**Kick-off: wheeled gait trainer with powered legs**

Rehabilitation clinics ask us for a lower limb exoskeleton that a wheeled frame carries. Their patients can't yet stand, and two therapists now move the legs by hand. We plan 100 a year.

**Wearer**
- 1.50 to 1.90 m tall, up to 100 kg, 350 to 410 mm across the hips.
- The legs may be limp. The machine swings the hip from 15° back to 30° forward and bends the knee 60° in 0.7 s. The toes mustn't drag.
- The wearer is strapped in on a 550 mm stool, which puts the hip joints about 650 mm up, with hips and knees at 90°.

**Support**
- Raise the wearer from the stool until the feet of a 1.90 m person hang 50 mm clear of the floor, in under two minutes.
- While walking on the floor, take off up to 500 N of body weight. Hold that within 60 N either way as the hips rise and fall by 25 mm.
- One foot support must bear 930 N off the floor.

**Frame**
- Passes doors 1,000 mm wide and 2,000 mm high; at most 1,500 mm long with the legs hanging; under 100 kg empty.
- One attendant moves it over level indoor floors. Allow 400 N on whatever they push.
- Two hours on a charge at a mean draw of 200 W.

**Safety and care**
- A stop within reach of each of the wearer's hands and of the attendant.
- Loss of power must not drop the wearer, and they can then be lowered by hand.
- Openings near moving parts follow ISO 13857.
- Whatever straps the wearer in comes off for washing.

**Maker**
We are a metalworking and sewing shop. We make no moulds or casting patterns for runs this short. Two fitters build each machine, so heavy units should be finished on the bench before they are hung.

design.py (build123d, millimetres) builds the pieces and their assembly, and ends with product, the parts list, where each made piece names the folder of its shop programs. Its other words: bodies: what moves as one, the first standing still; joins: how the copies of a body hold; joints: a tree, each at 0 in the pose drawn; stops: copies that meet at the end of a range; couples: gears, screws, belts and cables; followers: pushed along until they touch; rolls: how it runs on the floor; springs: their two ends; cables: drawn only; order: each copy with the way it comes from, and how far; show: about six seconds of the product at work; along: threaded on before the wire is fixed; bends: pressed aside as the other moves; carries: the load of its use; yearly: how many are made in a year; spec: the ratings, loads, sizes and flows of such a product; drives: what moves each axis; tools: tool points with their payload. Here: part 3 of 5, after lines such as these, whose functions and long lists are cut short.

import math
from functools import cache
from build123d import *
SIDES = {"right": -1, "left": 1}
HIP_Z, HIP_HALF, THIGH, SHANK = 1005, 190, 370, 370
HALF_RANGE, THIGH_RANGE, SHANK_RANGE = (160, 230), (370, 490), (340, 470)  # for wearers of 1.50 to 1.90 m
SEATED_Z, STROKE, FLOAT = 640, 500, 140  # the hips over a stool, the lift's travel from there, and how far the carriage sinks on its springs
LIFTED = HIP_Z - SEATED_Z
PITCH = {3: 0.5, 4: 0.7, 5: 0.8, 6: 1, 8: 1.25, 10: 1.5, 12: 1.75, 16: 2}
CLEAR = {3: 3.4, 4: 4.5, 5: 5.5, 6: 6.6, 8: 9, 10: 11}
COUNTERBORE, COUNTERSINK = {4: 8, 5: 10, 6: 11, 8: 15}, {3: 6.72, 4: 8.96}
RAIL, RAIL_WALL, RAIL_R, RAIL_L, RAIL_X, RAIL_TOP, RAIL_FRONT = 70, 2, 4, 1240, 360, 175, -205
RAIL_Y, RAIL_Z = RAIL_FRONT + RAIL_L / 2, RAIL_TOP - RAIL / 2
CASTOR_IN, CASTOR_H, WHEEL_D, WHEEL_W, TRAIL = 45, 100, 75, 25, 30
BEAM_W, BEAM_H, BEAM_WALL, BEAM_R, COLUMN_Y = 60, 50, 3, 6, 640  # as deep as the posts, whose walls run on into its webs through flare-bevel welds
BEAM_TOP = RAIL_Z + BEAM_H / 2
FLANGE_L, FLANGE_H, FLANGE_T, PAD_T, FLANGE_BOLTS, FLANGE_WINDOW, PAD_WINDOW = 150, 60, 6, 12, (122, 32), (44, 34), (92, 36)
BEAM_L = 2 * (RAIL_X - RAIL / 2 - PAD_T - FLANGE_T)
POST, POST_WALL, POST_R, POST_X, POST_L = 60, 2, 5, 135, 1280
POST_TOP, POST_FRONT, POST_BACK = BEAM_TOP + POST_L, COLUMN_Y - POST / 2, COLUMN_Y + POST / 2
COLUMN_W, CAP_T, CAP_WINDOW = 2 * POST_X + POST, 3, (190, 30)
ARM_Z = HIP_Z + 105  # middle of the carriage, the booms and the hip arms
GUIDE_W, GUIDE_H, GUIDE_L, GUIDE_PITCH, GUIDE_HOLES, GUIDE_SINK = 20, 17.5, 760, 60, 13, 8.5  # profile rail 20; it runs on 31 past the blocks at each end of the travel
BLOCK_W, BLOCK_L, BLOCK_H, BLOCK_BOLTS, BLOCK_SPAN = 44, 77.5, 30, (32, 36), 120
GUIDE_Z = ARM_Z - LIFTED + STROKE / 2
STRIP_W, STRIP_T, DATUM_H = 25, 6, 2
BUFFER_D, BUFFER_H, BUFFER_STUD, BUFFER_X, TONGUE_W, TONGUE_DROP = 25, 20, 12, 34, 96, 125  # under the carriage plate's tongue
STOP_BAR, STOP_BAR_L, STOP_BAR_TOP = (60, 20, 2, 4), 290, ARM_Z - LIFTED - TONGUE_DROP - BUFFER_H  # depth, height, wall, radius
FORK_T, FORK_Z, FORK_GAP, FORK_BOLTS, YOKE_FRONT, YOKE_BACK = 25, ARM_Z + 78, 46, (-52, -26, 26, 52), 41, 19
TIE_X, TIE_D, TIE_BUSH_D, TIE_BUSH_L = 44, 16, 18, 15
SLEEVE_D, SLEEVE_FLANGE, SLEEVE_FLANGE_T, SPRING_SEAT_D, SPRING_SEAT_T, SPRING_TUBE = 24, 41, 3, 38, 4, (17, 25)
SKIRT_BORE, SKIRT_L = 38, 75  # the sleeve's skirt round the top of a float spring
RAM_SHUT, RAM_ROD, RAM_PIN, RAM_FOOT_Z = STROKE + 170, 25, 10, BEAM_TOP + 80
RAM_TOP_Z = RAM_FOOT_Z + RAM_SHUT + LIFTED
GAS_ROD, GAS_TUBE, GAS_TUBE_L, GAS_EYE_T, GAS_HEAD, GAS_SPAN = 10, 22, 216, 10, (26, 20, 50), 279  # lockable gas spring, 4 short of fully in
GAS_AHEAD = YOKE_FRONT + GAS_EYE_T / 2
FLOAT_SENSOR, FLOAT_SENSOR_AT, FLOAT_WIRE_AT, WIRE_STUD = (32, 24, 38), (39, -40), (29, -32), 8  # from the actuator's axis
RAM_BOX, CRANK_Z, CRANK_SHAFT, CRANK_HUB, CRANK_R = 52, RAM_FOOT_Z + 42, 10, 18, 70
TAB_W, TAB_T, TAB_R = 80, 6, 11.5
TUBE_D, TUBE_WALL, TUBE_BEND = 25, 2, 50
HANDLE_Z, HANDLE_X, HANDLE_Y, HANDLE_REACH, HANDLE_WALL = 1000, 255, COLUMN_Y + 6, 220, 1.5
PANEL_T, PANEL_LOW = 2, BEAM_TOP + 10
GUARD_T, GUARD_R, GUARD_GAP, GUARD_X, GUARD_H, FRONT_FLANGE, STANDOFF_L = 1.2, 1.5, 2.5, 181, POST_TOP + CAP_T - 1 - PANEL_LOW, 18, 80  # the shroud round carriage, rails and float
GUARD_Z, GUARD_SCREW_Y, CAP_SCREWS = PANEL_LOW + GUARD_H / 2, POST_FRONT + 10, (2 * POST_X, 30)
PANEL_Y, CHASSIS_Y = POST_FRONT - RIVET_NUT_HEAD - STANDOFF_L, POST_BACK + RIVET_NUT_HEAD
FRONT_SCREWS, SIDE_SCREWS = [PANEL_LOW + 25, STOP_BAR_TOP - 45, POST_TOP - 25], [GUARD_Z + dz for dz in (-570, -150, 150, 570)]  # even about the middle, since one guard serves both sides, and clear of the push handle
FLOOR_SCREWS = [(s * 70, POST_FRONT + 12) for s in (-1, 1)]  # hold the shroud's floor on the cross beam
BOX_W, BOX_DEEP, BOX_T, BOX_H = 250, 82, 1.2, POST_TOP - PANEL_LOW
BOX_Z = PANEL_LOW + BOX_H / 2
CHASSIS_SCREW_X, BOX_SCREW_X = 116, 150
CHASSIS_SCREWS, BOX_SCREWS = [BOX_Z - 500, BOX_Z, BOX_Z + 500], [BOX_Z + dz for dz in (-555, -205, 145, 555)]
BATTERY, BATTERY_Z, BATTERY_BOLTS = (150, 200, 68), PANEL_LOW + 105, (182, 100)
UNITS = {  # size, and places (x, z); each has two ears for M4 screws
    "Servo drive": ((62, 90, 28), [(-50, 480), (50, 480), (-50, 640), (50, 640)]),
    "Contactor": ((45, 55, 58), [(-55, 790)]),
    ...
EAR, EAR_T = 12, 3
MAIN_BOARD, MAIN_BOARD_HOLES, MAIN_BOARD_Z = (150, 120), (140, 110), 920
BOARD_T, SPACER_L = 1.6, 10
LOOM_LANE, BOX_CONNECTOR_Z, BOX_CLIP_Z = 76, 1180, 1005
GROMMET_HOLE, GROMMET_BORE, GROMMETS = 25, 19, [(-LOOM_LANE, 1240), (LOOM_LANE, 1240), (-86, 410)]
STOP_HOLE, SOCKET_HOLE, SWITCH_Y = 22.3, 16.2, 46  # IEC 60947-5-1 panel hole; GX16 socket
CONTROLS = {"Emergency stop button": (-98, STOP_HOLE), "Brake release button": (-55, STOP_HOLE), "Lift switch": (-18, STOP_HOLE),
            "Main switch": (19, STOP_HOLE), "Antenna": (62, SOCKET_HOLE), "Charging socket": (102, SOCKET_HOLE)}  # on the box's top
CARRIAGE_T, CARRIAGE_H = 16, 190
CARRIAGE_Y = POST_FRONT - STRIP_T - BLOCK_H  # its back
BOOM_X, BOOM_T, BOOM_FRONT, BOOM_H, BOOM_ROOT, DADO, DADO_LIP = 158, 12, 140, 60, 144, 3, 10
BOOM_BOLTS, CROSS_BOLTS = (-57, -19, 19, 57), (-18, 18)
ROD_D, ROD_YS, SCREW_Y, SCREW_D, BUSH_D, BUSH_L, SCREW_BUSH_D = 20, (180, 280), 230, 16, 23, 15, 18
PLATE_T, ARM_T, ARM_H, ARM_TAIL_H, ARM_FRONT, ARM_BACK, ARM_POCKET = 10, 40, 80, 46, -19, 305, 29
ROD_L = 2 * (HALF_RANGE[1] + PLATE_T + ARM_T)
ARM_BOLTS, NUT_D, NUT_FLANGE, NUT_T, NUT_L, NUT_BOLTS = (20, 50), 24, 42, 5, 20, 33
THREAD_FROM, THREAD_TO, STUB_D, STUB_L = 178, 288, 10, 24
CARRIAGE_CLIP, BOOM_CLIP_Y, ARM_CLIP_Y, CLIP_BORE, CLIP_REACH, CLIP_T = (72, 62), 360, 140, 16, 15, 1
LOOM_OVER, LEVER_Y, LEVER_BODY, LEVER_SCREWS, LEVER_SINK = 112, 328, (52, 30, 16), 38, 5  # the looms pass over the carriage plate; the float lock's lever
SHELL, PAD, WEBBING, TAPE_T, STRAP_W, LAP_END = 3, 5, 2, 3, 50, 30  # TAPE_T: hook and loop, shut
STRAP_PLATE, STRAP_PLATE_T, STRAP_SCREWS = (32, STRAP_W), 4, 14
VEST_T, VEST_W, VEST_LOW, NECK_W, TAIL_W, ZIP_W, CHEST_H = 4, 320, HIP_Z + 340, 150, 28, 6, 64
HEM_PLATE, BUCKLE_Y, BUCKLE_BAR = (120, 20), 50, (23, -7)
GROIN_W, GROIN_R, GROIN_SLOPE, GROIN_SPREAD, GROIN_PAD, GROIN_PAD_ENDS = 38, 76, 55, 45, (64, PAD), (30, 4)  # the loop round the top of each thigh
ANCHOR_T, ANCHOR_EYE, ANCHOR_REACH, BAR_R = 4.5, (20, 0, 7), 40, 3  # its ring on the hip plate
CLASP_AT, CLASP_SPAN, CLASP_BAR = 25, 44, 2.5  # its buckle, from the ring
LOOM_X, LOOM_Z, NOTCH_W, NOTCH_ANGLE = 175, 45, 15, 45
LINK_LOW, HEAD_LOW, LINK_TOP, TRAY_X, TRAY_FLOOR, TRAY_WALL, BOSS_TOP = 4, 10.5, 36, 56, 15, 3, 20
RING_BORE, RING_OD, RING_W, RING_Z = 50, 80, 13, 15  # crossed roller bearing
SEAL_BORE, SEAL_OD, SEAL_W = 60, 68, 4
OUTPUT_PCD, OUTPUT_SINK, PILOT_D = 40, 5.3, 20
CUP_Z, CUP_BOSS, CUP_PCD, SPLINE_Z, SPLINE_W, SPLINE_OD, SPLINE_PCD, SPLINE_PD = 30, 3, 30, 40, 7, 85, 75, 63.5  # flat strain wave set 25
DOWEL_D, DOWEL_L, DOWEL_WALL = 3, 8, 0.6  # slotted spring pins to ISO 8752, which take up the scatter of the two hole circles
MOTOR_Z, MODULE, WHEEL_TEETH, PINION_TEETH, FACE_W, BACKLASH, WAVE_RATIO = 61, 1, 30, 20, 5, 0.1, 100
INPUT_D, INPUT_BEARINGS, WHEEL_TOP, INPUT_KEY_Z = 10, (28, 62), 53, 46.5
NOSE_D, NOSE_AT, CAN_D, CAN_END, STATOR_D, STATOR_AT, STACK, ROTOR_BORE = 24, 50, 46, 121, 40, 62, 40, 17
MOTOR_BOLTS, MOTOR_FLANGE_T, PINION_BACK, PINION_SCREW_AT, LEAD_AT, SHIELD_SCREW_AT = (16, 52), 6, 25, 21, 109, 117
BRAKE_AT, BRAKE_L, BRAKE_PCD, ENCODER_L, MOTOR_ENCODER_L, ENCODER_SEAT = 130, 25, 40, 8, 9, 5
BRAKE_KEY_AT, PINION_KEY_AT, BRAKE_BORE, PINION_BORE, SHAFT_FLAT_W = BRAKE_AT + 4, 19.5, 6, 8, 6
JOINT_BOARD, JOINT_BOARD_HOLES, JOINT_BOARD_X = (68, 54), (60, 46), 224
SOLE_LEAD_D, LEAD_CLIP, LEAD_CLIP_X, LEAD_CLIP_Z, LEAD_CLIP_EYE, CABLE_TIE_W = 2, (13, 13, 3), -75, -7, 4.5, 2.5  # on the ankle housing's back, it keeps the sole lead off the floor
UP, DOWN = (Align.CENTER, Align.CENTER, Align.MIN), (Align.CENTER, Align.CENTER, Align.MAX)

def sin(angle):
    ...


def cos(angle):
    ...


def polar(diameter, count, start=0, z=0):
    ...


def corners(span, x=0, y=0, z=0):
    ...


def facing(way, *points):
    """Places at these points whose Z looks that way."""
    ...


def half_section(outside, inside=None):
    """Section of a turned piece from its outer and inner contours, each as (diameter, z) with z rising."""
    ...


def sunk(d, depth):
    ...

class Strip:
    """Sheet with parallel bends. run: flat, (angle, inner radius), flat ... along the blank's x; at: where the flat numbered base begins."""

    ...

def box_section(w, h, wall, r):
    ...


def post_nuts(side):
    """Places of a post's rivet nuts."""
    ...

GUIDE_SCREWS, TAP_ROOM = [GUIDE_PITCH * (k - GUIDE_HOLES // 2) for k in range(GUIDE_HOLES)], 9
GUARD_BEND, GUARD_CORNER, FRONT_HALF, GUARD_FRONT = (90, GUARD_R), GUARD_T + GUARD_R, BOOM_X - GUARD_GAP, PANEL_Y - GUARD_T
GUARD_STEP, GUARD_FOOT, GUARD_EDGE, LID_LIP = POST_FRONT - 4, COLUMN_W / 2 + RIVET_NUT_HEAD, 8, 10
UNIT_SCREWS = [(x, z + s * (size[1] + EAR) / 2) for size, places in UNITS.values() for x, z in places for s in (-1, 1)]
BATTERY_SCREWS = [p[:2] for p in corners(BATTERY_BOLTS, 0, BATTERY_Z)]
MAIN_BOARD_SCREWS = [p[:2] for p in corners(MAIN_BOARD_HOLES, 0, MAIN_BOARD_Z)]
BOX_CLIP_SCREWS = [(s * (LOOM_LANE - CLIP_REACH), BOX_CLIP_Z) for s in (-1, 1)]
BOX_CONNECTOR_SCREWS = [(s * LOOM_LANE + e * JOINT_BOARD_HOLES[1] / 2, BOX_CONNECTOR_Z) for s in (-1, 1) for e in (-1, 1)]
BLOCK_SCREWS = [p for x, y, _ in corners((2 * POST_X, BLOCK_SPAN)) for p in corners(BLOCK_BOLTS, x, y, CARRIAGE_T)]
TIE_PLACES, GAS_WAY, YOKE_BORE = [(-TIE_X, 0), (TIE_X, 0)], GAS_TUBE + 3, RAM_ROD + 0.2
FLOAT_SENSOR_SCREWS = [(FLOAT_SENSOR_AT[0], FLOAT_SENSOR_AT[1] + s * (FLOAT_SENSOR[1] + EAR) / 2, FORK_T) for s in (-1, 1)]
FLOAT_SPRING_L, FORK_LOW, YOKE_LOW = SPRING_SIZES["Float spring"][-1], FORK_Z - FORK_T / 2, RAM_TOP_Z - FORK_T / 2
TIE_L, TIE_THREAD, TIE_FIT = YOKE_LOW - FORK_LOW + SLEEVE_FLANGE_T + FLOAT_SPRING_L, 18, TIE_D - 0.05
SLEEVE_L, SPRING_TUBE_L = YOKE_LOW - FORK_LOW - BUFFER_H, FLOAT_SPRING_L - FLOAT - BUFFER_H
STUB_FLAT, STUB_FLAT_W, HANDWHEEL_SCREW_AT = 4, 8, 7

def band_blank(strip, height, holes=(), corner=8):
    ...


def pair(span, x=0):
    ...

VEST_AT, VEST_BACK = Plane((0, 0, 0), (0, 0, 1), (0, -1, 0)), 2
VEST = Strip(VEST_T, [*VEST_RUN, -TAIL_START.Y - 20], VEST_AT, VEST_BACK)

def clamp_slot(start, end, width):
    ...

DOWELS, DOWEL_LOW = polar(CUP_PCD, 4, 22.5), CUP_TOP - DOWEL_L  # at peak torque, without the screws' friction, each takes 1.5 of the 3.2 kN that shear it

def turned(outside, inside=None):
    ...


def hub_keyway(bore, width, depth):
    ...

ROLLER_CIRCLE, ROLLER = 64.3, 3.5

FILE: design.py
def make_crossed_roller_inner_ring():
    d, mid = ROLLER_CIRCLE - 0.5, RING_W / 2
    rollers = [(d + 0.9, mid - ROLLER), (d + 0.9 + 2 * ROLLER, mid), (d + 0.9, mid + ROLLER)]
    return turned([(d, 0), (d, mid - ROLLER), *rollers, (d, mid + ROLLER), (d, RING_W)], [(RING_BORE + 1.2, 0), (RING_BORE, 0.6), (RING_BORE, RING_W - 0.6), (RING_BORE + 1.2, RING_W)])


def make_output_seal():
    return turned([(SEAL_OD, 0), (SEAL_OD, SEAL_W)], [(SEAL_BORE + 2, 0), (SEAL_BORE, 2.2), (SEAL_BORE, 3), (SEAL_BORE + 2, SEAL_W)])


def make_circular_spline():
    with BuildPart() as spline:
        revolve(half_section([(SPLINE_OD - 1.2, 0), (SPLINE_OD, 0.6), (SPLINE_OD, SPLINE_W - 0.3), (SPLINE_OD - 0.6, SPLINE_W)]), Axis.Z)
        Hole(0.501 * SPLINE_PD)
        with Locations(*polar(SPLINE_PCD, 12, 15)):
            Hole(CLEAR[3] / 2)
    return spline.part


def make_flexspline():
    d, top = 0.993 * SPLINE_PD, SPLINE_Z + SPLINE_W - CUP_Z
    with BuildPart() as cup:
        revolve(half_section([(40, 0), (40, 0.4), (d - 5, 0.4), (d - 0.8, 2.5), (d - 0.8, top - SPLINE_W - 1), (d, top - SPLINE_W), (d, top)],
                             [(PILOT_D + 1, 0), (PILOT_D, 0.5), (PILOT_D, CUP_BOSS), (40, CUP_BOSS), (40, 1.2), (d - 5.8, 1.2), (d - 2.4, 2.9), (d - 2.4, top)]), Axis.Z)
        with Locations(*polar(CUP_PCD, 8)):
            Hole(CLEAR[4] / 2)
        with Locations(*DOWELS):
            Hole(DOWEL_D / 2)
    return cup.part


def make_wave_generator():
    with BuildPart() as plug:
        revolve(half_section([(0.95 * SPLINE_PD, 0), (0.95 * SPLINE_PD, SPLINE_W - 0.3), (25, SPLINE_W - 0.3), (25, SPLINE_W)], [(INPUT_D + 1, 0), (INPUT_D, 0.5), (INPUT_D, SPLINE_W)]), Axis.Z)
        revolve(half_section([(54, SPLINE_W / 2), (54, SPLINE_W)], [(50, SPLINE_W / 2), (50, SPLINE_W)]), Axis.Z, mode=Mode.SUBTRACT)  # between the races of its thin bearing
        hub_keyway(INPUT_D, 3, 1.4)
    return plug.part


CONE = MODULE * math.hypot(WHEEL_TEETH, PINION_TEETH) / 2  # apex to the teeth's heels


def bevel_gear(teeth, bore, hub, back, phase):
    """Straight bevel gear, 20 degrees, with its apex at the origin."""
    r = MODULE * teeth / 2
    angle, toe = math.degrees(math.asin(r / CONE)), 1 - FACE_W / CONE
    virtual = r / cos(angle)

    def heel(height, across=0):
        return Vector(r + height * cos(angle), across, CONE * cos(angle) - height * sin(angle))

    def flank(height, s):
        pressure = math.acos(min(virtual * cos(20) / (virtual + height), 1))
        turn = (math.pi * MODULE / 2 + BACKLASH / 2) / 2 / virtual + math.tan(pressure) - pressure - math.tan(math.radians(20)) + math.radians(20)
        return heel((virtual + height) * math.cos(turn) - virtual, s * (virtual + height) * math.sin(turn))

    def gap(scale):
        a, b = [[flank(h * MODULE, s) * scale for h in (-1.25, 0, 1.2)] for s in (-1, 1)]
        return Wire([Edge.make_three_point_arc(*a), Edge.make_line(a[2], b[2]), Edge.make_three_point_arc(*b[::-1]), Edge.make_line(b[0], a[0])])

    rim = [heel(-1.25 * MODULE) * toe, heel(MODULE) * toe, heel(MODULE), heel(-2.5 * MODULE)]
    front = math.ceil(rim[0].Z * 2) / 2
    space = Solid.make_loft([gap(toe - 0.06), gap(1.03)], ruled=True)
    with BuildPart() as gear:
        revolve(half_section([(2 * rim[0].X, front), *[(2 * p.X, p.Z) for p in rim[1:]], (hub, rim[3].Z), (hub, back)]), Axis.Z)
        add([space.rotate(Axis.Z, 360 * (k + phase) / teeth) for k in range(teeth)], mode=Mode.SUBTRACT)
        Cylinder(bore / 2, back, align=UP, mode=Mode.SUBTRACT)
    return gear.part


def make_bevel_wheel():
    blank = bevel_gear(WHEEL_TEETH, INPUT_D, 22, MOTOR_Z - SPLINE_Z - SPLINE_W, 0)
    with BuildPart() as wheel:
        add(blank)
        hub_keyway(INPUT_D, 3, 1.4)
    return wheel.part


def make_bevel_pinion():
    blank = bevel_gear(PINION_TEETH, PINION_BORE, 15.5, PINION_BACK, 0.5)
    with BuildPart() as pinion:
        add(blank)
        with Locations(*facing((1, 0, 0), (8, 0, PINION_SCREW_AT))):
            sunk(4, 8)
        with Locations(Rot(0, 0, 180)):
            hub_keyway(PINION_BORE, 2, 1)
        with Locations((0, 0, PINION_BACK)):
            Cone(4, 4.4, 0.4, align=DOWN, mode=Mode.SUBTRACT)
    return pinion.part


AIR_GAP_D, END_TURNS = 25.5, 3.6


def make_motor_stator():
    with BuildPart() as stator:
        revolve(half_section([(35, -END_TURNS), (37, -2.5), (37, 0), (STATOR_D, 0), (STATOR_D, STACK), (37, STACK), (37, STACK + 2.5), (35, STACK + END_TURNS)],
                             [(29, -END_TURNS), (28, 0), (AIR_GAP_D, 0), (AIR_GAP_D, STACK), (28, STACK), (29, STACK + END_TURNS)]), Axis.Z)
        with PolarLocations(AIR_GAP_D / 2, 12):
            Box(2.4, 1.2, STACK, align=UP, mode=Mode.SUBTRACT)  # slot mouths
    return stator.part


def make_brake_body():
    with BuildPart() as body:
        revolve(half_section([(CAN_D - 1, 4), (CAN_D - 1, 6.6), (CAN_D, 6.6), (CAN_D, BRAKE_L)], [(11.5, 4), (11.5, BRAKE_L)]), Axis.Z)
        with Locations(*polar(BRAKE_PCD, 3)):
            Cylinder(5 / 2, 5, align=UP)
            Hole(3.2 / 2)
    return body.part


def make_brake_disc():
    with BuildPart() as disc:
        revolve(half_section([(33, 0), (33, 4), (10.5, 4), (10.5, 8)], [(6, 0), (6, 8)]), Axis.Z)
        hub_keyway(6, 2, 1)
    return disc.part


def make_encoder(length=ENCODER_L, room=None):
    with BuildPart() as encoder:
        revolve(half_section([(CAN_D + 2, 0), (CAN_D + 2, length - 0.5), (CAN_D + 1, length)], room), Axis.Z)
        with Locations(*polar(BRAKE_PCD, 3, 0, length)):
            CounterBoreHole(3.2 / 2, 6 / 2, length - ENCODER_SEAT)
    return encoder.part


def make_motor_encoder():
    """Optical, so that the brake's field does not disturb it."""
    top = MOTOR_ENCODER_L - 1.2
    return make_encoder(MOTOR_ENCODER_L, [(8, 0), (8, 1.2), (27, 1.2), (27, top), (0, top), (0, MOTOR_ENCODER_L)])


def make_code_disc():
    return turned([(10, -5), (10, -3), (25, -3), (25, -2.5), (10, -2.5), (10, 0)], [(BRAKE_BORE + 0.6, -5), (BRAKE_BORE + 0.02, -4.7), (BRAKE_BORE + 0.02, 0)])


CONNECTOR = (18, 24, 38)


def make_loom_connector():
    with BuildPart() as connector:
        Box(*CONNECTOR, align=UP)
        Box(10, JOINT_BOARD[1], 6, align=UP)
        with GridLocations(0, JOINT_BOARD_HOLES[1], 1, 2):
            Hole(CLEAR[3] / 2)
    return connector.part


def make_notch_grommet(bore):
    with BuildPart() as grommet:
        for width, start, length in ((NOTCH_W + 3, -3.6, 1.5), (NOTCH_W, -2.1, 4.2), (NOTCH_W + 3, 2.1, 1.5)):
            with BuildSketch(Plane.YZ.offset(start)):
                Circle(width / 2)
                Rectangle(width, LOOM_Z - LINK_TOP, align=(Align.CENTER, Align.MAX))
                Circle(bore / 2, mode=Mode.SUBTRACT)
            extrude(amount=length)
    return grommet.part


def make_cable_clip():
    """The loop lies along Y, on the screw's +X side."""
    with BuildPart() as clip:
        with BuildSketch(Plane.XZ):
            with Locations((CLIP_REACH, 0)):
                Rectangle(CLIP_REACH + 5, 2 * CLIP_T, align=(Align.MAX, Align.MIN))
            with Locations((CLIP_REACH, CLIP_BORE / 2 + CLIP_T)):
                Circle(CLIP_BORE / 2 + CLIP_T)
                Circle(CLIP_BORE / 2, mode=Mode.SUBTRACT)
        extrude(amount=5, both=True)
        Hole(CLEAR[4] / 2)
    return clip.part


def make_lead_clip():
    """Its tie is drawn tight round the sole lead, which lies along X."""
    with BuildPart() as clip:
        Box(*LEAD_CLIP, align=UP)
        with BuildSketch(Plane.YZ):
            with Locations((0, LEAD_CLIP_EYE)):
                Circle(SOLE_LEAD_D / 2 + CLIP_T)
                Circle(SOLE_LEAD_D / 2, mode=Mode.SUBTRACT)
        extrude(amount=CABLE_TIE_W / 2, both=True)
    return clip.part


def make_rail_plug():
    inside = RAIL - 2 * RAIL_WALL
    with BuildPart() as plug:
        with BuildSketch():
            RectangleRounded(RAIL, RAIL, RAIL_R)
        extrude(amount=5)
        fillet(plug.faces().sort_by(Axis.Z)[-1].edges(), 2)
        extrude(box_section(inside - 2.4, inside - 2.4, 1.6, 2), -17)
        for z in (-5, -10, -15):
            extrude(Pos(0, 0, z) * box_section(inside + 0.08, inside + 0.08, 1.5, RAIL_R - RAIL_WALL + 0.04), 0.9)
    return plug.part


AXLE_Z = WHEEL_D / 2 - CASTOR_H


def make_castor_head():
    return turned([(17, -9.9), (17, -7.9), (12, -7.9), (12, -5), (44, -5), (44, -2), (40, 0), (12, 0), (12, 24), (10, 25)])


def make_castor_fork(brake=False):
    with BuildPart() as fork:
        with BuildSketch(Plane.XY.offset(-5.2)):
            Circle(22)
            Rectangle(31, 34)
        extrude(amount=-2.5)
        Hole(12.2 / 2)
        for s in (-1, 1):
            with BuildSketch(Plane.XZ.offset(s * 15.75)):
                Polygon((-15.5, -6), (TRAIL - 8, AXLE_Z - 6), (TRAIL + 9.6, AXLE_Z + 2.8), (15.5, -6), align=None)
                with Locations((TRAIL, AXLE_Z)):
                    Circle(10.4)
            extrude(amount=1.25, both=True)
        if brake:
            with BuildSketch(Plane.XZ):
                with Locations((TRAIL, AXLE_Z)):
                    SlotArc(Edge.make_circle(WHEEL_D / 2 + 3.5, start_angle=52, end_angle=115), 2.5)
                    with Locations((37, 32.5)):
                        Rectangle(25, 3)
            extrude(amount=14.5, both=True)
        with Locations(Location((TRAIL, 0, AXLE_Z), (90, 0, 0))):
            Cylinder(6.8, 40.4)
            Cylinder(6.8, 29, mode=Mode.SUBTRACT)
            Cylinder(4, 29)
    return fork.part


def make_castor_wheel():
    half = [(18, 14.3), (18, 6), (54, 6), (55, WHEEL_W / 2), (WHEEL_D - 8, WHEEL_W / 2), (WHEEL_D - 2, WHEEL_W / 2 - 2), (WHEEL_D, WHEEL_W / 2 - 6)]
    return turned([*[(d, -z) for d, z in half], *half[::-1]], [(8.2, -14.3), (8.2, 14.3)])


def guide_section(play):
    w, waist, h = GUIDE_W / 2 + play, 7.3 + play, GUIDE_H
    half = [(w, -play), (w, h * 0.45), (waist, h * 0.58), (waist, h * 0.68), (w, h * 0.8), (w, h * 0.95 + play), (w - h * 0.05, h + play)]
    with BuildSketch(Plane.XZ) as section:
        Polygon(*half, *[(-x, z) for x, z in half[::-1]], align=None)
    return section.sketch


def make_lift_rail():
    with BuildPart() as rail:
        extrude(guide_section(0), GUIDE_L / 2, both=True)
        with Locations((0, 0, GUIDE_H)):
            with GridLocations(0, GUIDE_PITCH, 1, GUIDE_HOLES):
                CounterBoreHole(6 / 2, 9.5 / 2, GUIDE_SINK)
    return rail.part


def make_lift_block():
    with BuildPart() as block:
        with Locations((0, 0, 4.6)):
            Box(BLOCK_W, 50.5, BLOCK_H - 4.6, align=UP)
            Box(BLOCK_W - 1.3, BLOCK_L, BLOCK_H - 6, align=UP)
        extrude(guide_section(0.15), BLOCK_L, both=True, mode=Mode.SUBTRACT)
        with Locations(*corners(BLOCK_BOLTS, z=BLOCK_H)):
            sunk(5, 6)
    return block.part


def make_actuator_housing():
    top = RAM_SHUT - 22
    with BuildPart() as housing:
        with BuildSketch(Plane.XY.offset(18)):
            with Locations((-23, 0)):
                SlotCenterToCenter(46, RAM_BOX)
        extrude(amount=45)
        Box(28, 28, 19, align=UP)
        Cylinder(14, 28, rotation=(90, 0, 0))
        Cylinder((RAM_PIN + 0.2) / 2, 40, rotation=(90, 0, 0), mode=Mode.SUBTRACT)
        with Locations((0, 0, -2)):
            Box(56, TAB_T + 0.4, 28, mode=Mode.SUBTRACT)
        revolve(half_section([(38, 63), (38, top - 14), (41, top - 14), (41, top)]), Axis.Z)
        with Locations((0, 0, top)):
            sunk(RAM_ROD + 0.3, top - 61)
        with Locations((-46, 0, 63)):
            Cylinder(21, 92, align=UP)  # its motor
        with Locations(*facing((0, -1, 0), (0, -RAM_BOX / 2, CRANK_Z - RAM_FOOT_Z))):
            sunk(CRANK_SHAFT + 0.1, 12)
    return housing.part


def make_actuator_rod():
    with BuildPart() as rod:
        revolve(half_section([(RAM_ROD, 63 - RAM_SHUT), (RAM_ROD, RAM_ROD / 2 - 2), (RAM_ROD - 4, RAM_ROD / 2)]), Axis.Z)
        Cylinder((RAM_PIN + 0.2) / 2, 40, rotation=(90, 0, 0), mode=Mode.SUBTRACT)
    return rod.part


CRANK_OUT, CRANK_FLAT = COLUMN_Y - RAM_BOX / 2 - PANEL_Y + PANEL_T + 3, 4  # from the actuator's gearbox to the crank's hub

def make_hand_shaft():
    with BuildPart() as shaft:
        revolve(half_section([(CRANK_SHAFT, -12), (CRANK_SHAFT, CRANK_OUT + CRANK_HUB - 0.5), (CRANK_SHAFT - 1, CRANK_OUT + CRANK_HUB)]), Axis.Z)
        with Locations((CRANK_FLAT, 0, CRANK_OUT + CRANK_HUB / 2)):
            Box(CRANK_SHAFT, CRANK_SHAFT, 8, align=(Align.MIN, Align.CENTER, Align.CENTER), mode=Mode.SUBTRACT)
    return shaft.part


def make_hand_crank():
    with BuildPart() as crank:
        Cylinder(12, CRANK_HUB, align=UP)
        extrude(Pos(0, 0, CRANK_HUB) * clamp_slot(-CRANK_R - 8, 8, 16), -8)
        with Locations((-CRANK_R, 0, CRANK_HUB)):
            Cone(6, 8, 45, align=UP)
        fillet(crank.edges().group_by(Axis.Z)[-1], 4)
        Hole((CRANK_SHAFT + 0.05) / 2)
        with Locations(*facing((1, 0, 0), (12, 0, CRANK_HUB / 2))):
            sunk(6, 12)
    return crank.part


def make_unit(size):
    """A cased electric unit."""
    with BuildPart() as unit:
        with BuildSketch():
            RectangleRounded(*size[:2], 4)
        extrude(amount=size[2])
        Box(size[0] - 14, size[1] + 2 * EAR, EAR_T, align=UP)
        with GridLocations(0, size[1] + EAR, 1, 2):
            Hole(5 / 2)
    return unit.part


def make_battery():
    with BuildPart() as pack:
        with BuildSketch():
            RectangleRounded(*BATTERY[:2], 4)
        extrude(amount=BATTERY[2])
        Box(BATTERY_BOLTS[0] + 16, BATTERY_BOLTS[1] + 30, EAR_T, align=UP)
        with Locations(*corners(BATTERY_BOLTS)):
            Hole(5 / 2)
    return pack.part


PANEL_SWITCH = [(20, -47), (20, -13), (22, -13), (22, 0), (29.5, 0), (29.5, 11)]


def make_stop_button():
    return turned([*PANEL_SWITCH, (18, 11), (18, 20), (40, 20), (40, 30), (35, 36), (22, 39)])


def make_push_button():
    return turned([*PANEL_SWITCH, (23, 11), (22, 12)])


def make_antenna():
    return turned([(16, -12), (16, 0), (46, 0), (46, 8), (41, 13), (28, 15)])


def make_rotary_switch():
    with BuildPart() as switch:
        revolve(half_section(PANEL_SWITCH), Axis.Z)
        Box(6, 24, 24, align=UP)
    return switch.part


SADDLE_BOLTS, SADDLE_W, SADDLE_GAP = 35, 26, 1


def make_grip_switch():
    with BuildPart() as switch:
        with BuildSketch():
            with Locations((SADDLE_GAP / 2, 0)):
                Rectangle(42, 46, align=(Align.MIN, Align.CENTER))
        extrude(amount=SADDLE_W / 2, both=True)
        fillet(switch.edges().filter_by(Axis.Z).group_by(Axis.X)[-1], 14)
        Hole(TUBE_D / 2)
        with Locations(*facing((0, 1, 0), (24, 22, 0))):
            Cylinder(8, 6, align=UP)
        with Locations(*facing((-1, 0, 0), *[(SADDLE_GAP / 2, y, 0) for y, _ in pair(SADDLE_BOLTS)])):
            sunk(4, 11)
    return switch.part


def make_switch_saddle():
    with BuildPart() as saddle:
        with BuildSketch():
            Circle(TUBE_D / 2 + 3)
            Rectangle(15, 46)
            split(bisect_by=Plane.YZ.offset(-SADDLE_GAP / 2), keep=Keep.BOTTOM)
        extrude(amount=SADDLE_W / 2, both=True)
        Hole(TUBE_D / 2)
        with Locations(*facing((-1, 0, 0), *[(-7.5, y, 0) for y, _ in pair(SADDLE_BOLTS)])):
            Hole(CLEAR[4] / 2)
    return saddle.part


def make_zip():
    throat, _, angle, radius, _ = VEST.bends[VEST_BACK + 1]
    start = VEST.places[VEST_BACK + 1] * Pos(throat - 1, 0, 0)
    teeth, tape = Strip(VEST_T + 0.5, [1, (angle, radius - 0.5), CHEST_H], Plane(start)), Strip(1, [1, (angle, radius - 1), CHEST_H], Plane(start * Pos(0, 0, VEST_T)))
    with BuildPart() as fastener:
        add(teeth.fold(band_blank(teeth, ZIP_W, corner=0.5)))
        add(tape.fold(band_blank(tape, 32, corner=0.5)))
        with Locations(teeth.places[1] * Pos(teeth.flats[1][0] + 10, 0, 0)):
            Box(18, ZIP_W - 1, 3, align=DOWN)
    return fastener.part


def make_strap_buckle():
    with BuildPart() as buckle:
        extrude(Plane.XZ * box_section(TAIL_W + 5, VEST_T + 5, 2.5, 2.55), 15, both=True)
        with GridLocations(0, 13, 1, 2):
            Box(TAIL_W - 2, 8, 20, mode=Mode.SUBTRACT)
        for s in (-1, 1):
            with BuildSketch(Plane.YZ.offset(s * (TAIL_W / 2 + 1.25))):
                SlotCenterPoint((BUCKLE_BAR[0] - 6, BUCKLE_BAR[1] + 3), BUCKLE_BAR, 6)
            extrude(amount=1, both=True)
        with Locations((0, *BUCKLE_BAR)):
            Cylinder(WEBBING, TAIL_W + 2, rotation=(0, 90, 0))
    return buckle.part


ANCHOR_BAR = Pos(ANCHOR_EYE) * Rot(0, GROIN_SLOPE - 90, 0) * Pos(ANCHOR_REACH, 0, 0)


def make_strap_anchor():
    """X down the hip plate, Z off it. The ring swivels in its lug, and lies in the strap's line of pull."""
    half = GROIN_W / 2 + 1
    with BuildPart() as anchor:
        extrude(clamp_slot(-11, ANCHOR_EYE[0] + 9, 22), ANCHOR_T)
        Hole(8.4 / 2)
        with Locations(ANCHOR_EYE):
            Cylinder(6, 14, rotation=(90, 0, 0))
        with BuildSketch(Plane(ANCHOR_BAR * Rot(90, 0, 0))) as ring_outline:
            Polygon((-ANCHOR_REACH, -5), (-9, -half - 5), (2, -half - 5), (2, half + 5), (-9, half + 5), (-ANCHOR_REACH, 5), align=None)
            Polygon((10 - ANCHOR_REACH, -4), (-8, -half), (3, -half), (3, half), (-8, half), (10 - ANCHOR_REACH, 4), align=None, mode=Mode.SUBTRACT)
            fillet(ring_outline.vertices().filter_by(lambda v: v.X < 0), 2)
        extrude(amount=ANCHOR_T / 2, both=True)
        with Locations(ANCHOR_BAR):
            Cylinder(BAR_R, 2 * half + 11)
    return anchor.part


def make_groin_buckle():
    with BuildPart() as buckle:
        with BuildSketch():
            RectangleRounded(CLASP_SPAN - 12, GROIN_W + 12, 4)
        extrude(amount=4, both=True)
        with GridLocations(0, GROIN_W + 5, 1, 2):
            Box(CLASP_SPAN + 8, 4, 6)
        with GridLocations(CLASP_SPAN, 0, 2, 1):
            Cylinder(CLASP_BAR, GROIN_W + 4, rotation=(90, 0, 0))
    return buckle.part


def make_gas_spring_tube():
    """Hangs from its eye, whose hole lies along Y."""
    with BuildPart() as tube:
        revolve(half_section([(GAS_TUBE - 3, -18 - GAS_TUBE_L), (GAS_TUBE, -16 - GAS_TUBE_L), (GAS_TUBE, -20), (GAS_TUBE - 3, -18)]), Axis.Z)
        with BuildSketch(Plane.XZ):
            Circle(9)
            Rectangle(15, 19, align=(Align.CENTER, Align.MAX))
            Circle((RAM_PIN + 0.1) / 2, mode=Mode.SUBTRACT)
        extrude(amount=GAS_EYE_T / 2, both=True)
        with Locations((0, 0, -60)):
            sunk(GAS_ROD + 0.1, GAS_TUBE_L)
    return tube.part


def make_gas_spring_rod():
    """With its release head, whose eye is the origin."""
    with BuildPart() as rod:
        with Locations((0, 0, -10)):
            Box(*GAS_HEAD, align=UP)
        fillet(rod.edges().filter_by(Axis.Y).group_by(Axis.Z)[0], 8)
        Cylinder(GAS_ROD / 2, GAS_SPAN - 64, align=UP)
        with Locations((-GAS_HEAD[0] / 2, 0, 36)):
            Box(16, 10, 8, align=(Align.MAX, Align.CENTER, Align.CENTER))  # seat of the Bowden cable
        Cylinder((RAM_PIN + 0.1) / 2, 40, rotation=(90, 0, 0), mode=Mode.SUBTRACT)
    return rod.part


def make_lever_body():
    with BuildPart() as body:
        with BuildSketch():
            RectangleRounded(*LEVER_BODY[:2], 6)
        extrude(amount=LEVER_BODY[2])
        with Locations((0, 0, LEVER_BODY[2])):
            sunk(10.1, 12)
            with Locations(*pair(LEVER_SCREWS)):
                CounterBoreHole(CLEAR[4] / 2, COUNTERBORE[4] / 2, LEVER_SINK)
    return body.part


def make_lever():
    with BuildPart() as lever:
        with BuildSketch():
            Circle(12)
            SlotCenterPoint((0, 42), (0, 84), 14)
        extrude(amount=6)
        Cylinder(5, 11, align=DOWN)
    return lever.part


def make_standoff():
    with BuildPart() as standoff:
        with BuildSketch():
            RegularPolygon(8 / 2, 6, major_radius=False)
        extrude(amount=STANDOFF_L)
        Cylinder(4 / 2, 10, align=DOWN)
        with Locations((0, 0, STANDOFF_L)):
            sunk(4, 10)
    return standoff.part


def make_slot_brush():
    with BuildPart() as brush:
        with Locations((0, 0, GUARD_Z - ARM_Z)):
            Box(0.8, 7, GUARD_H, align=(Align.MIN, Align.CENTER, Align.CENTER))
            Box(BOOM_T + 2 * GUARD_GAP + 1, 1.5, GUARD_H, align=(Align.MIN, Align.CENTER, Align.CENTER))
        with Locations((1.5, 0, -BOOM_ROOT / 2 - 2)):
            Box(2 * BOOM_T, 7, BOOM_ROOT / 2 + LOOM_OVER + 20, align=(Align.MIN, Align.CENTER, Align.MIN), mode=Mode.SUBTRACT)
    return brush.part


# ---------------------------------------------------------------- Where each copy lies, and the order in which it goes in
PLACES, BODIES, JOINS, ORDER, SCREWS = {}, {"base": []}, [], [], {}
JOINTS, STOPS, COUPLES, FOLLOWERS, SPRINGS, DRIVES, CABLES, WHEELS, TOOLS = [], [], [], [], [], [], [], [], []
X, Y, Z = Vector(1, 0, 0), Vector(0, 1, 0), Vector(0, 0, 1)
FLIP = Rot(180, 0, 0)


def xyz(vector):
    return [round(v, 5) + 0.0 for v in vector]


def frame(origin, x, z):
    return Plane(Vector(origin), x, z).location


def point(place, *p):
    return (place * Pos(*p)).position


def way(place, direction=Z):
    return point(place, *direction) - place.position


def fit(steps, piece, body, places, comes=None, travel=60, join=None, **how):
    """Places copies on a body, and adds the step in which they come from that direction. Gives their names, or the one name."""
    names = []
    for place in places if isinstance(places, list) else [places]:
        PLACES.setdefault(piece, []).append(place)
        names.append(f"{piece}-{len(PLACES[piece])}")
    BODIES.setdefault(body, []).extend(names)
    JOINS.extend([name, other, join[0]] for name in names for other in (join or [None])[1:])
    if how.pop("together", False):
        steps[-1]["put"] += names
    else:
        steps.append({"put": list(names), **({"from": xyz(comes), "travel": travel} if comes else {}), **how})
    return names if isinstance(places, list) else names[0]


SCREW_KINDS = {"ISO4762": "Cap screw", "ISO7380": "Button screw", "ISO10642": "Countersunk screw", "ISO4026": "Set screw"}


def screws(steps, body, d, length, places, standard="ISO4762", reach=25, lock="thread lock"):
    piece, names = f"{SCREW_KINDS[standard]} M{d}x{length}, {lock}", []
    SCREWS[piece] = (standard, d, length)
    for k, place in enumerate(places):
        names.append(fit(steps, piece, body, place, way(place), length + reach, together=k > 0 and way(place) == way(places[k - 1])))
    return names


def clamp_strap(steps, body, place, grip, comes, standard="ISO7380"):
    """place: on the metal's far face; grip: metal and cloth. The screws end flush in the strap plate, and the cloth comes off with them for washing."""
    fit(steps, "Strap plate", body, place * Pos(0, 0, -grip - STRAP_PLATE_T), comes, 80)
    screws(steps, body, 4, grip + STRAP_PLATE_T, on(place, [(x, 0, 0) for x, _ in pair(STRAP_SCREWS)]), standard)


def on(place, points, direction=Z):
    return [place * p for p in facing(direction, *points)]


def mount(steps, name, group, comes, travel=60, **how):
    steps += [{"group": name, "steps": group}, {"put": [f"@{name}"], **(how or {"from": xyz(comes), "travel": travel})}]


def joint(name, kind, parent, child, at, axis, span=None, drawn=0, **more):
    JOINTS.append({"name": name, "type": kind, "on": parent, "moves": child, "at": xyz(at), "axis": xyz(axis), **({"range": [v - drawn for v in span]} if span else {}), **more})


def stops(low, high):
    """The two pairs that meet at the ends of the last joint's range."""
    STOPS.extend({"joint": JOINTS[-1]["name"], "at": end, "between": list(meet)} for end, meet in zip(JOINTS[-1]["range"], (low, high)))


def bearing(steps, name, place, comes, outer, inner, travel=60):
    """outer, inner: the body of that ring, and its join."""
    fit(steps, f"{name} outer ring", outer[0], place, comes, travel, outer[1:])
    fit(steps, f"{name} inner ring", inner[0], place, join=inner[1:], together=True)


def build_base():
    beam = fit(ORDER, "Cross beam", "base", Pos(0, COLUMN_Y, RAIL_Z))
    fit(ORDER, "Actuator tab", "base", frame((0, COLUMN_Y + TAB_T / 2, RAM_FOOT_Z), X, -Y), Z, join=("weld", beam))
    posts = []
    for side, s in SIDES.items():
        fit(ORDER, "Beam flange", "base", frame((s * BEAM_L / 2, COLUMN_Y, RAIL_Z), Y, X * s), X * s, join=("weld", beam))
        posts.append(fit(ORDER, f"{side.title()} post", "base", Pos(s * POST_X, COLUMN_Y, BEAM_TOP), Z, join=("weld", beam)))
        fit(ORDER, "Rail seat", "base", frame((s * POST_X, POST_FRONT, GUIDE_Z), X, -Y), -Y, join=("weld", posts[-1]))
    fit(ORDER, "Column cap", "base", Pos(0, COLUMN_Y, POST_TOP), Z, join=("weld", *posts))
    fit(ORDER, "Push handle", "base", Pos(0, HANDLE_Y, HANDLE_Z), Y, join=("weld", *posts))
    fit(ORDER, "Stop bar", "base", Pos(0, POST_FRONT - STOP_BAR[0] / 2, STOP_BAR_TOP - STOP_BAR[1] / 2), -Y, join=("weld", *posts))
    for post, s in zip(posts, SIDES.values()):
        for face in post_nuts(s):
            fit(ORDER, "Rivet nut", "base", [Pos(s * POST_X, COLUMN_Y, BEAM_TOP) * place for place in face], way(face[0]), 15, ("stake", post))
    for side, s in SIDES.items():
        group, pad = [], frame((s * (BEAM_L / 2 + FLANGE_T), COLUMN_Y, RAIL_Z), Y, X * s)
        rail = fit(group, "Base rail", "base", frame((s * RAIL_X, RAIL_Y, RAIL_Z), Y, -Z))
        fit(group, "Rail pad", "base", pad, X * -s, join=("weld", rail))
        seats = {end: Pos(s * RAIL_X, RAIL_Y + e * (RAIL_L / 2 - CASTOR_IN), CASTOR_H) for end, e in (("front", -1), ("rear", 1))}
        fit(group, "Castor boss", "base", list(seats.values()), -Z, 30, ("weld", rail))
        for end, e in (("Front", -1), ("Rear", 1)):
            fit(group, "Rail plug", "base", frame((s * RAIL_X, RAIL_Y + e * RAIL_L / 2, RAIL_Z), X, Y * e), Y * e, 25, ("press", rail))
            name = f"{side} {end.lower()}"
            seat = seats[end.lower()] * Rot(0, 0, -90)
            axle = seat * Location((TRAIL, 0, AXLE_Z), (90, 0, 0))
            fit(group, f"{end} castor head", "base", seat, -Z, 30)
            fit(group, f"{end} castor fork", f"{name} fork", seat, together=True)
            wheel = fit(group, f"{end} castor wheel", f"{name} wheel", axle, together=True)
            joint(f"{name} swivel", "hinge", "base", f"{name} fork", seat.position, Z)
            joint(f"{name} wheel", "hinge", f"{name} fork", f"{name} wheel", axle.position, X)
            WHEELS.append([f"{name} wheel", wheel])
        mount(ORDER, f"{side} rail", group, X * s)
        screws(ORDER, "base", 10, 16, on(pad, corners(FLANGE_BOLTS, z=-FLANGE_T), -Z))


CARRIAGE = frame((0, CARRIAGE_Y, ARM_Z), X, -Y)
FORK, YOKE, GAS_FOOT = Pos(0, COLUMN_Y, FORK_LOW), Pos(0, COLUMN_Y, YOKE_LOW), Pos(0, COLUMN_Y - GAS_AHEAD, RAM_TOP_Z - GAS_SPAN)
LEVER = frame((-BOOM_X, LEVER_Y, ARM_Z), Y, X)


def carriage_clip(s):
    return CARRIAGE * frame((s * CARRIAGE_CLIP[0], CARRIAGE_CLIP[1], 0), X * s, -Z)


def build_float():
    """The carriage hangs from the actuator on two soft springs, and follows each step. The lift sets the weight relief, which the float sensor reads:
    75 N, and 4.1 N more for each mm that the carriage has sunk, to 655 N; a step of 25 swings it by 52 N each way.
    The gas spring damps the float. Shut by its lever, it locks it: for rising from the stool, and for stepping in the air."""
    group, feet = [], [YOKE * Pos(x, y, -TIE_L) for x, y in TIE_PLACES]
    fork = fit(group, "Lift fork", "carriage", FORK)
    for x, y in TIE_PLACES:
        sleeve = fit(group, "Tie rod sleeve", "carriage", FORK * Pos(x, y, 0), -Z, SLEEVE_L + 5, ("press", fork))
        for z, comes in ((-SLEEVE_FLANGE_T, -Z), (SLEEVE_L - TIE_BUSH_L, Z)):
            fit(group, "Tie rod bush", "carriage", FORK * Pos(x, y, z), comes, SKIRT_L + 25, ("press", sleeve))
    fit(group, "Float sensor", "carriage", FORK * Pos(*FLOAT_SENSOR_AT, FORK_T), Z)
    screws(group, "carriage", 4, 10, on(FORK * Pos(0, 0, EAR_T), FLOAT_SENSOR_SCREWS), "ISO7380")
    rods = fit(group, "Tie rod", "lift rod", feet, -Z, 120)
    upper = fit(group, "Float buffer", "lift rod", [foot * Pos(0, 0, TIE_L - BUFFER_H) for foot in feet], Z)
    fit(group, "Lift yoke", "lift rod", YOKE, Z, join=("glue", *upper))
    screws(group, "lift rod", 8, 40, [foot * Pos(0, 0, TIE_L + FORK_T) for foot in feet])
    fit(group, "Sensor wire stud", "lift rod", YOKE * Pos(*FLOAT_WIRE_AT, 0), -Z, 12)
    for foot, tie in zip(feet, rods):
        lower = fit(group, "Float buffer", "lift rod", foot * Pos(0, 0, SPRING_TUBE_L), -Z, FLOAT_SPRING_L, ("glue", tie))
        fit(group, "Spring guide", "lift rod", foot, -Z, FLOAT_SPRING_L)
        spring = fit(group, "Float spring", "lift rod", foot, -Z, FLOAT_SPRING_L + 10)
        SPRINGS.append({"copy": spring, "from": ["lift rod", xyz(foot.position)], "to": ["carriage", xyz(point(foot, 0, 0, FLOAT_SPRING_L))]})
    fit(group, "Spring seat", "lift rod", [foot * FLIP for foot in feet], -Z)  # with the springs held down in a press
    screws(group, "lift rod", 8, 20, [foot * FLIP * Pos(0, 0, SPRING_SEAT_T) for foot in feet], "ISO7380")
    fit(group, "Carriage plate", "carriage", CARRIAGE, -Y)
    screws(group, "carriage", 8, 40, on(CARRIAGE, [(x, FORK_Z - ARM_Z, CARRIAGE_T) for x in FORK_BOLTS]))
    fit(group, "Lift buffer", "carriage", on(CARRIAGE, [(x, -TONGUE_DROP, CARRIAGE_T / 2) for x in (-BUFFER_X, BUFFER_X)], -Y), -Z, 20)
    tube = fit(group, "Lockable gas spring tube", "lift rod", GAS_FOOT * Pos(0, 0, GAS_SPAN), -Z, 330)
    rod = fit(group, "Lockable gas spring rod", "carriage", GAS_FOOT, together=True)
    fit(group, "Gas spring spacer", "carriage", on(GAS_FOOT, [(0, -GAS_HEAD[1] / 2, 0)], -Y), -Z, 40)
    screws(group, "carriage", 10, 45, on(GAS_FOOT, [(0, GAS_HEAD[1] / 2, 0)], Y))
    clips = [carriage_clip(s) for s in SIDES.values()]
    fit(group, "Cable clip", "carriage", clips, Y)
    screws(group, "carriage", 4, 10, [clip * Pos(0, 0, 2 * CLIP_T) for clip in clips], "ISO7380")
    mount(ORDER, "float", group, -Y, path=[[0, 0, 30], [0, -120, 0]])
    screws(ORDER, "carriage", 5, 16, on(CARRIAGE * Pos(0, 0, -5), BLOCK_SCREWS))
    pin = frame((0, COLUMN_Y - YOKE_FRONT - GAS_EYE_T, RAM_TOP_Z), X, Y)
    fit(ORDER, "Upper actuator pin", "lift rod", pin, Y, 100)
    fit(ORDER, "Lock nut", "lift rod", pin * FLIP, -Y)
    joint("float", "slide", "lift rod", "carriage", point(FORK, *TIE_PLACES[0], SLEEVE_L / 2), Z, (-FLOAT, 0), holds_by=[tube, rod])
    stops((sleeve, lower), (sleeve, upper[-1]))


def build_lift():
    floor = Pos(0, 0, BEAM_TOP)
    fit(ORDER, "Shroud floor", "base", floor, Z)
    screws(ORDER, "base", 4, 6, on(floor, [(x, y, PANEL_T) for x, y in FLOOR_SCREWS]), "ISO7380")
    for s in SIDES.values():
        seat = frame((s * POST_X, POST_FRONT - STRIP_T, GUIDE_Z), X, -Y)
        fit(ORDER, "Lift rail", "base", seat, -Y)
        screws(ORDER, "base", 5, 16, on(seat, [(0, y, GUIDE_H - GUIDE_SINK) for y in GUIDE_SCREWS]))
        for e in (-1, 1):
            fit(ORDER, "Lift block", "carriage", seat * Pos(0, ARM_Z - GUIDE_Z + e * BLOCK_SPAN / 2, 0), Z, 400)
    # The carriage cannot rise past the yoke, so the actuator's own stroke ends its travel at the top. At the bottom its buffers land on the stop bar.
    joint("lift", "slide", "base", "lift rod", Vector(0, COLUMN_Y, RAM_FOOT_Z + RAM_SHUT - 50), Z, (0, STROKE), LIFTED)
    STOPS.append({"joint": "lift", "at": -LIFTED, "between": ["Lift buffer-1", "Stop bar-1"]})
    hand = frame((0, COLUMN_Y - RAM_BOX / 2, CRANK_Z), Z, -Y)
    ram = fit(ORDER, "Lift actuator housing", "base", Pos(0, COLUMN_Y, RAM_FOOT_Z), path=[[0, 0, 30], [0, 120, 0], [0, 0, 900]])
    rod = fit(ORDER, "Lift actuator rod", "lift rod", Pos(0, COLUMN_Y, RAM_TOP_Z), together=True)
    fit(ORDER, "Lift actuator hand shaft", "hand drive", hand, together=True)
    fit(ORDER, "Lower actuator pin", "base", frame((0, COLUMN_Y - 15, RAM_FOOT_Z), X, Y), Y)
    fit(ORDER, "Lock nut", "base", frame((0, COLUMN_Y - 15, RAM_FOOT_Z), X, -Y), -Y)
    DRIVES.append({"joint": "lift", "by": [ram, rod], "rated": 6000, "peak": 6000, "speed": 5, "brake": True})
    build_float()
    group = []
    panel = fit(group, "Front panel", "base", frame((0, GUARD_FRONT, GUARD_Z), -X, Y))
    for s in SIDES.values():
        fit(group, "Slot brush", "base", frame((s * FRONT_HALF, PANEL_Y + 6, ARM_Z), X * s, Z), X * s, 20, ("glue", panel))
    standoffs = facing(-Y, *[(s * POST_X, PANEL_Y + STANDOFF_L, z) for s in (-1, 1) for z in FRONT_SCREWS])
    fit(ORDER, "Panel standoff", "base", standoffs, -Y, 20)
    mount(ORDER, "front panel", group, -Y)
    screws(ORDER, "base", 4, 8, [place * Pos(0, 0, STANDOFF_L + GUARD_T) for place in standoffs], "ISO7380")
    # Emergency lowering without power. The hand drive's clutch, inside the actuator, takes hold only while the crank is turned
    fit(ORDER, "Hand crank", "hand drive", hand * Pos(0, 0, CRANK_OUT), -Y)
    screws(ORDER, "hand drive", 6, 10, on(hand, [(CRANK_FLAT + 10, 0, CRANK_OUT + CRANK_HUB / 2)], X), "ISO4026")
    joint("hand drive", "hinge", "base", "hand drive", hand.position, Y)


def in_box(x, z, high=0):
    """A place on the chassis, with Y up and Z backwards."""
    return frame((x, CHASSIS_Y + PANEL_T + high, z), -X, Y)


def box_clip(s):
    """On the chassis's front: takes the pull of the hanging loom off its plug."""
    return frame((s * (LOOM_LANE - CLIP_REACH), CHASSIS_Y, BOX_CLIP_Z), X * s, -Y)


def build_controls():
    group = []
    chassis = fit(group, "Chassis", "base", frame((0, CHASSIS_Y, BOX_Z), Z, Y))
    for d, points in ((4, UNIT_SCREWS + BATTERY_SCREWS), (3, MAIN_BOARD_SCREWS + BOX_CONNECTOR_SCREWS)):
        fit(group, f"Clinch nut M{d}", "base", [in_box(x, z, -PANEL_T) * FLIP for x, z in points], -Y, 10, ("press", chassis))
    fit(group, "Clinch nut M4", "base", [in_box(x, z) for x, z in BOX_CLIP_SCREWS], Y, 10, ("press", chassis))
    clips = [box_clip(s) for s in SIDES.values()]
    fit(group, "Cable clip", "base", clips, -Y)
    screws(group, "base", 4, 6, [clip * Pos(0, 0, 2 * CLIP_T) for clip in clips], "ISO7380")
    fit(group, "Grommet", "base", [in_box(x, z) for x, z in GROMMETS], Y, 10, ("snap", chassis))
    for piece, (x, hole) in CONTROLS.items():
        fit(group, piece, "base", Pos(x, CHASSIS_Y + SWITCH_Y, POST_TOP), Z)
        fit(group, f"Panel nut M{hole:.0f}", "base", Pos(x, CHASSIS_Y + SWITCH_Y, POST_TOP - PANEL_T) * FLIP, -Z)
    mount(ORDER, "chassis", group, Y, 20)
    screws(ORDER, "base", 4, 12, [in_box(s * CHASSIS_SCREW_X, z) for s in (-1, 1) for z in CHASSIS_SCREWS], "ISO7380")
    for piece, (_, places) in UNITS.items():
        fit(ORDER, piece, "base", [in_box(x, z) for x, z in places], Y)
    screws(ORDER, "base", 4, 8, [in_box(x, z, EAR_T) for x, z in UNIT_SCREWS], "ISO7380")
    fit(ORDER, "Board spacer", "base", [in_box(x, z) for x, z in MAIN_BOARD_SCREWS], Y, HANDLE_REACH)
    fit(ORDER, "Supervisor board", "base", in_box(0, MAIN_BOARD_Z, SPACER_L), Y, HANDLE_REACH)
    screws(ORDER, "base", 3, 16, [in_box(x, z, SPACER_L + BOARD_T) for x, z in MAIN_BOARD_SCREWS], reach=HANDLE_REACH)
    fit(ORDER, "Loom connector", "base", [in_box(s * LOOM_LANE, BOX_CONNECTOR_Z) * Rot(0, 0, 90) for s in SIDES.values()], Y)
    screws(ORDER, "base", 3, 10, [in_box(x, z, 6) for x, z in BOX_CONNECTOR_SCREWS])
    fit(ORDER, "Battery", "base", in_box(0, BATTERY_Z), Y)
    screws(ORDER, "base", 4, 8, [in_box(x, z, EAR_T) for x, z in BATTERY_SCREWS], "ISO7380")
    fit(ORDER, "Control box cover", "base", in_box(0, BOX_Z), path=[[0, 86, 0], [0, 0, 900]])
    screws(ORDER, "base", 4, 14, [in_box(s * BOX_SCREW_X, z, BOX_T) for s in (-1, 1) for z in BOX_SCREWS], "ISO7380")


def beside(s, x):
    """Frame of a boom or hip arm: X backwards, Z outwards."""
    return frame((s * x, 0, ARM_Z), Y, X * s)


def loom_clips(s):
    return beside(s, BOOM_X + BOOM_T) * Pos(BOOM_CLIP_Y, 0, 0) * Rot(0, 0, 90 * s), beside(s, HIP_HALF + PLATE_T + ARM_T) * Pos(ARM_CLIP_Y, 0, 0)


def build_pelvis():
    spindle = frame((0, SCREW_Y, ARM_Z), Z, X)
    cross = frame((0, BOOM_FRONT + CARRIAGE_T, ARM_Z), X, -Y)
    booms = {}
    for side, s in SIDES.items():
        group, at = [], beside(s, BOOM_X)
        booms[side] = fit(group, "Boom", "carriage", at)
        fit(group, "Width screw bush", "carriage", at * Pos(SCREW_Y, 0, 0) * FLIP, X * -s, 20, ("press", booms[side]))
        mount(ORDER, f"{side} boom", group, X * s, 170)
        screws(ORDER, "carriage", 8, 25, on(at, [(CARRIAGE_Y - CARRIAGE_T / 2, y, BOOM_T) for y in BOOM_BOLTS]))
        if s < 0:
            fit(ORDER, "Pelvis beam", "carriage", cross, -Y)
            screw = fit(ORDER, "Width screw", "width screw", spindle, X, 150)
        screws(ORDER, "carriage", 6, 16, on(at, [(BOOM_FRONT + CARRIAGE_T / 2, y, BOOM_T - 6.5) for y in CROSS_BOLTS]))
    fit(ORDER, "Guide rod", "carriage", [frame((0, y, ARM_Z), Z, X) for y in ROD_YS], X, 470)
    for s in SIDES.values():
        screws(ORDER, "carriage", 6, 10, on(beside(s, BOOM_X), [(x, ROD_D / 2 + 10, BOOM_T / 2) for x in ROD_YS], Y), "ISO4026")
    turns = 360 / PITCH[SCREW_D]
    joint("hip width", "hinge", "carriage", "width screw", spindle.position, -X, [half * turns for half in HALF_RANGE], HIP_HALF * turns)
    for side, s in SIDES.items():
        group, body, at = [], f"{side} hip arm", beside(s, HIP_HALF + PLATE_T)
        arm = fit(group, body.capitalize(), body, at)
        for z, e in ((0, -1), (ARM_T - BUSH_L, 1)):
            fit(group, "Guide bush", body, [at * Pos(x, 0, z) for x in ROD_YS], X * s * e, 20, ("press", arm))
        mount(ORDER, body, group, X * s, 130)
        nut = fit(ORDER, f"{side.title()} width nut", body, at * Pos(SCREW_Y, 0, ARM_T) * FLIP, X * s, 100)
        screws(ORDER, body, 4, 12, on(at, [(SCREW_Y + x, 0, ARM_T + NUT_T) for x, _ in pair(NUT_BOLTS)]))
        ends = on(beside(s, ROD_L / 2), [(x, 0, 0) for x in ROD_YS])
        fit(ORDER, "Rod end insert", "carriage", [end * FLIP for end in ends], X * s, 20)  # with strong thread lock
        washers = fit(ORDER, "Large washer", "carriage", ends, X * s, 20)
        screws(ORDER, "carriage", 8, 12, [end * Pos(0, 0, 1.5) for end in ends], "ISO7380")
        for holder, clip in zip(("carriage", body), loom_clips(s)):
            fit(ORDER, "Cable clip", holder, clip, X * s)
            screws(ORDER, holder, 4, 10, [clip * Pos(0, 0, 2 * CLIP_T)], "ISO7380")
        joint(f"{side} width", "slide", "carriage", body, point(at, ROD_YS[0], 0, ARM_T / 2), X * s, HALF_RANGE, HIP_HALF)
        stops((arm, booms[side]), (arm, washers[0]))
        COUPLES.append({"follows": f"{side} width", "drive": "hip width", "ratio": 1 / turns, "between": [nut, screw], "left": s < 0})
    fit(ORDER, "Handwheel", "width screw", spindle * Pos(0, 0, THREAD_TO), X, 40)
    screws(ORDER, "width screw", 6, 10, on(spindle, [(STUB_FLAT + 10, 0, THREAD_TO + HANDWHEEL_SCREW_AT)], X), "ISO4026")


def build_shroud():
    for s in SIDES.values():
        fit(ORDER, "Side guard", "base", frame((s * (GUARD_X + GUARD_T), GUARD_FRONT, GUARD_Z), Y, X * -s), X * s, 30)
        screws(ORDER, "base", 4, 12, facing(X * s, *[(s * (GUARD_FOOT + GUARD_T), GUARD_SCREW_Y, z) for z in SIDE_SCREWS]), "ISO7380")
    lid = frame((0, COLUMN_Y, POST_TOP + CAP_T), -Y, Z)
    fit(ORDER, "Column lid", "base", lid, Z)
    screws(ORDER, "base", 4, 6, on(lid, corners(CAP_SCREWS[::-1], z=GUARD_T)), "ISO7380")


def build_float_lock():
    body = fit(ORDER, "Float lock body", "carriage", LEVER, X, 30)
    lever = fit(ORDER, "Float lock lever", "float lock", LEVER * Pos(0, 0, LEVER_BODY[2]), together=True)
    screws(ORDER, "carriage", 4, 20, on(LEVER, [(x, 0, LEVER_BODY[2] - LEVER_SINK) for x, _ in pair(LEVER_SCREWS)]))
    joint("float lock", "hinge", "carriage", "float lock", point(LEVER, 0, 0, LEVER_BODY[2] - 5), X, (0, 40), holds_by=[body, lever])
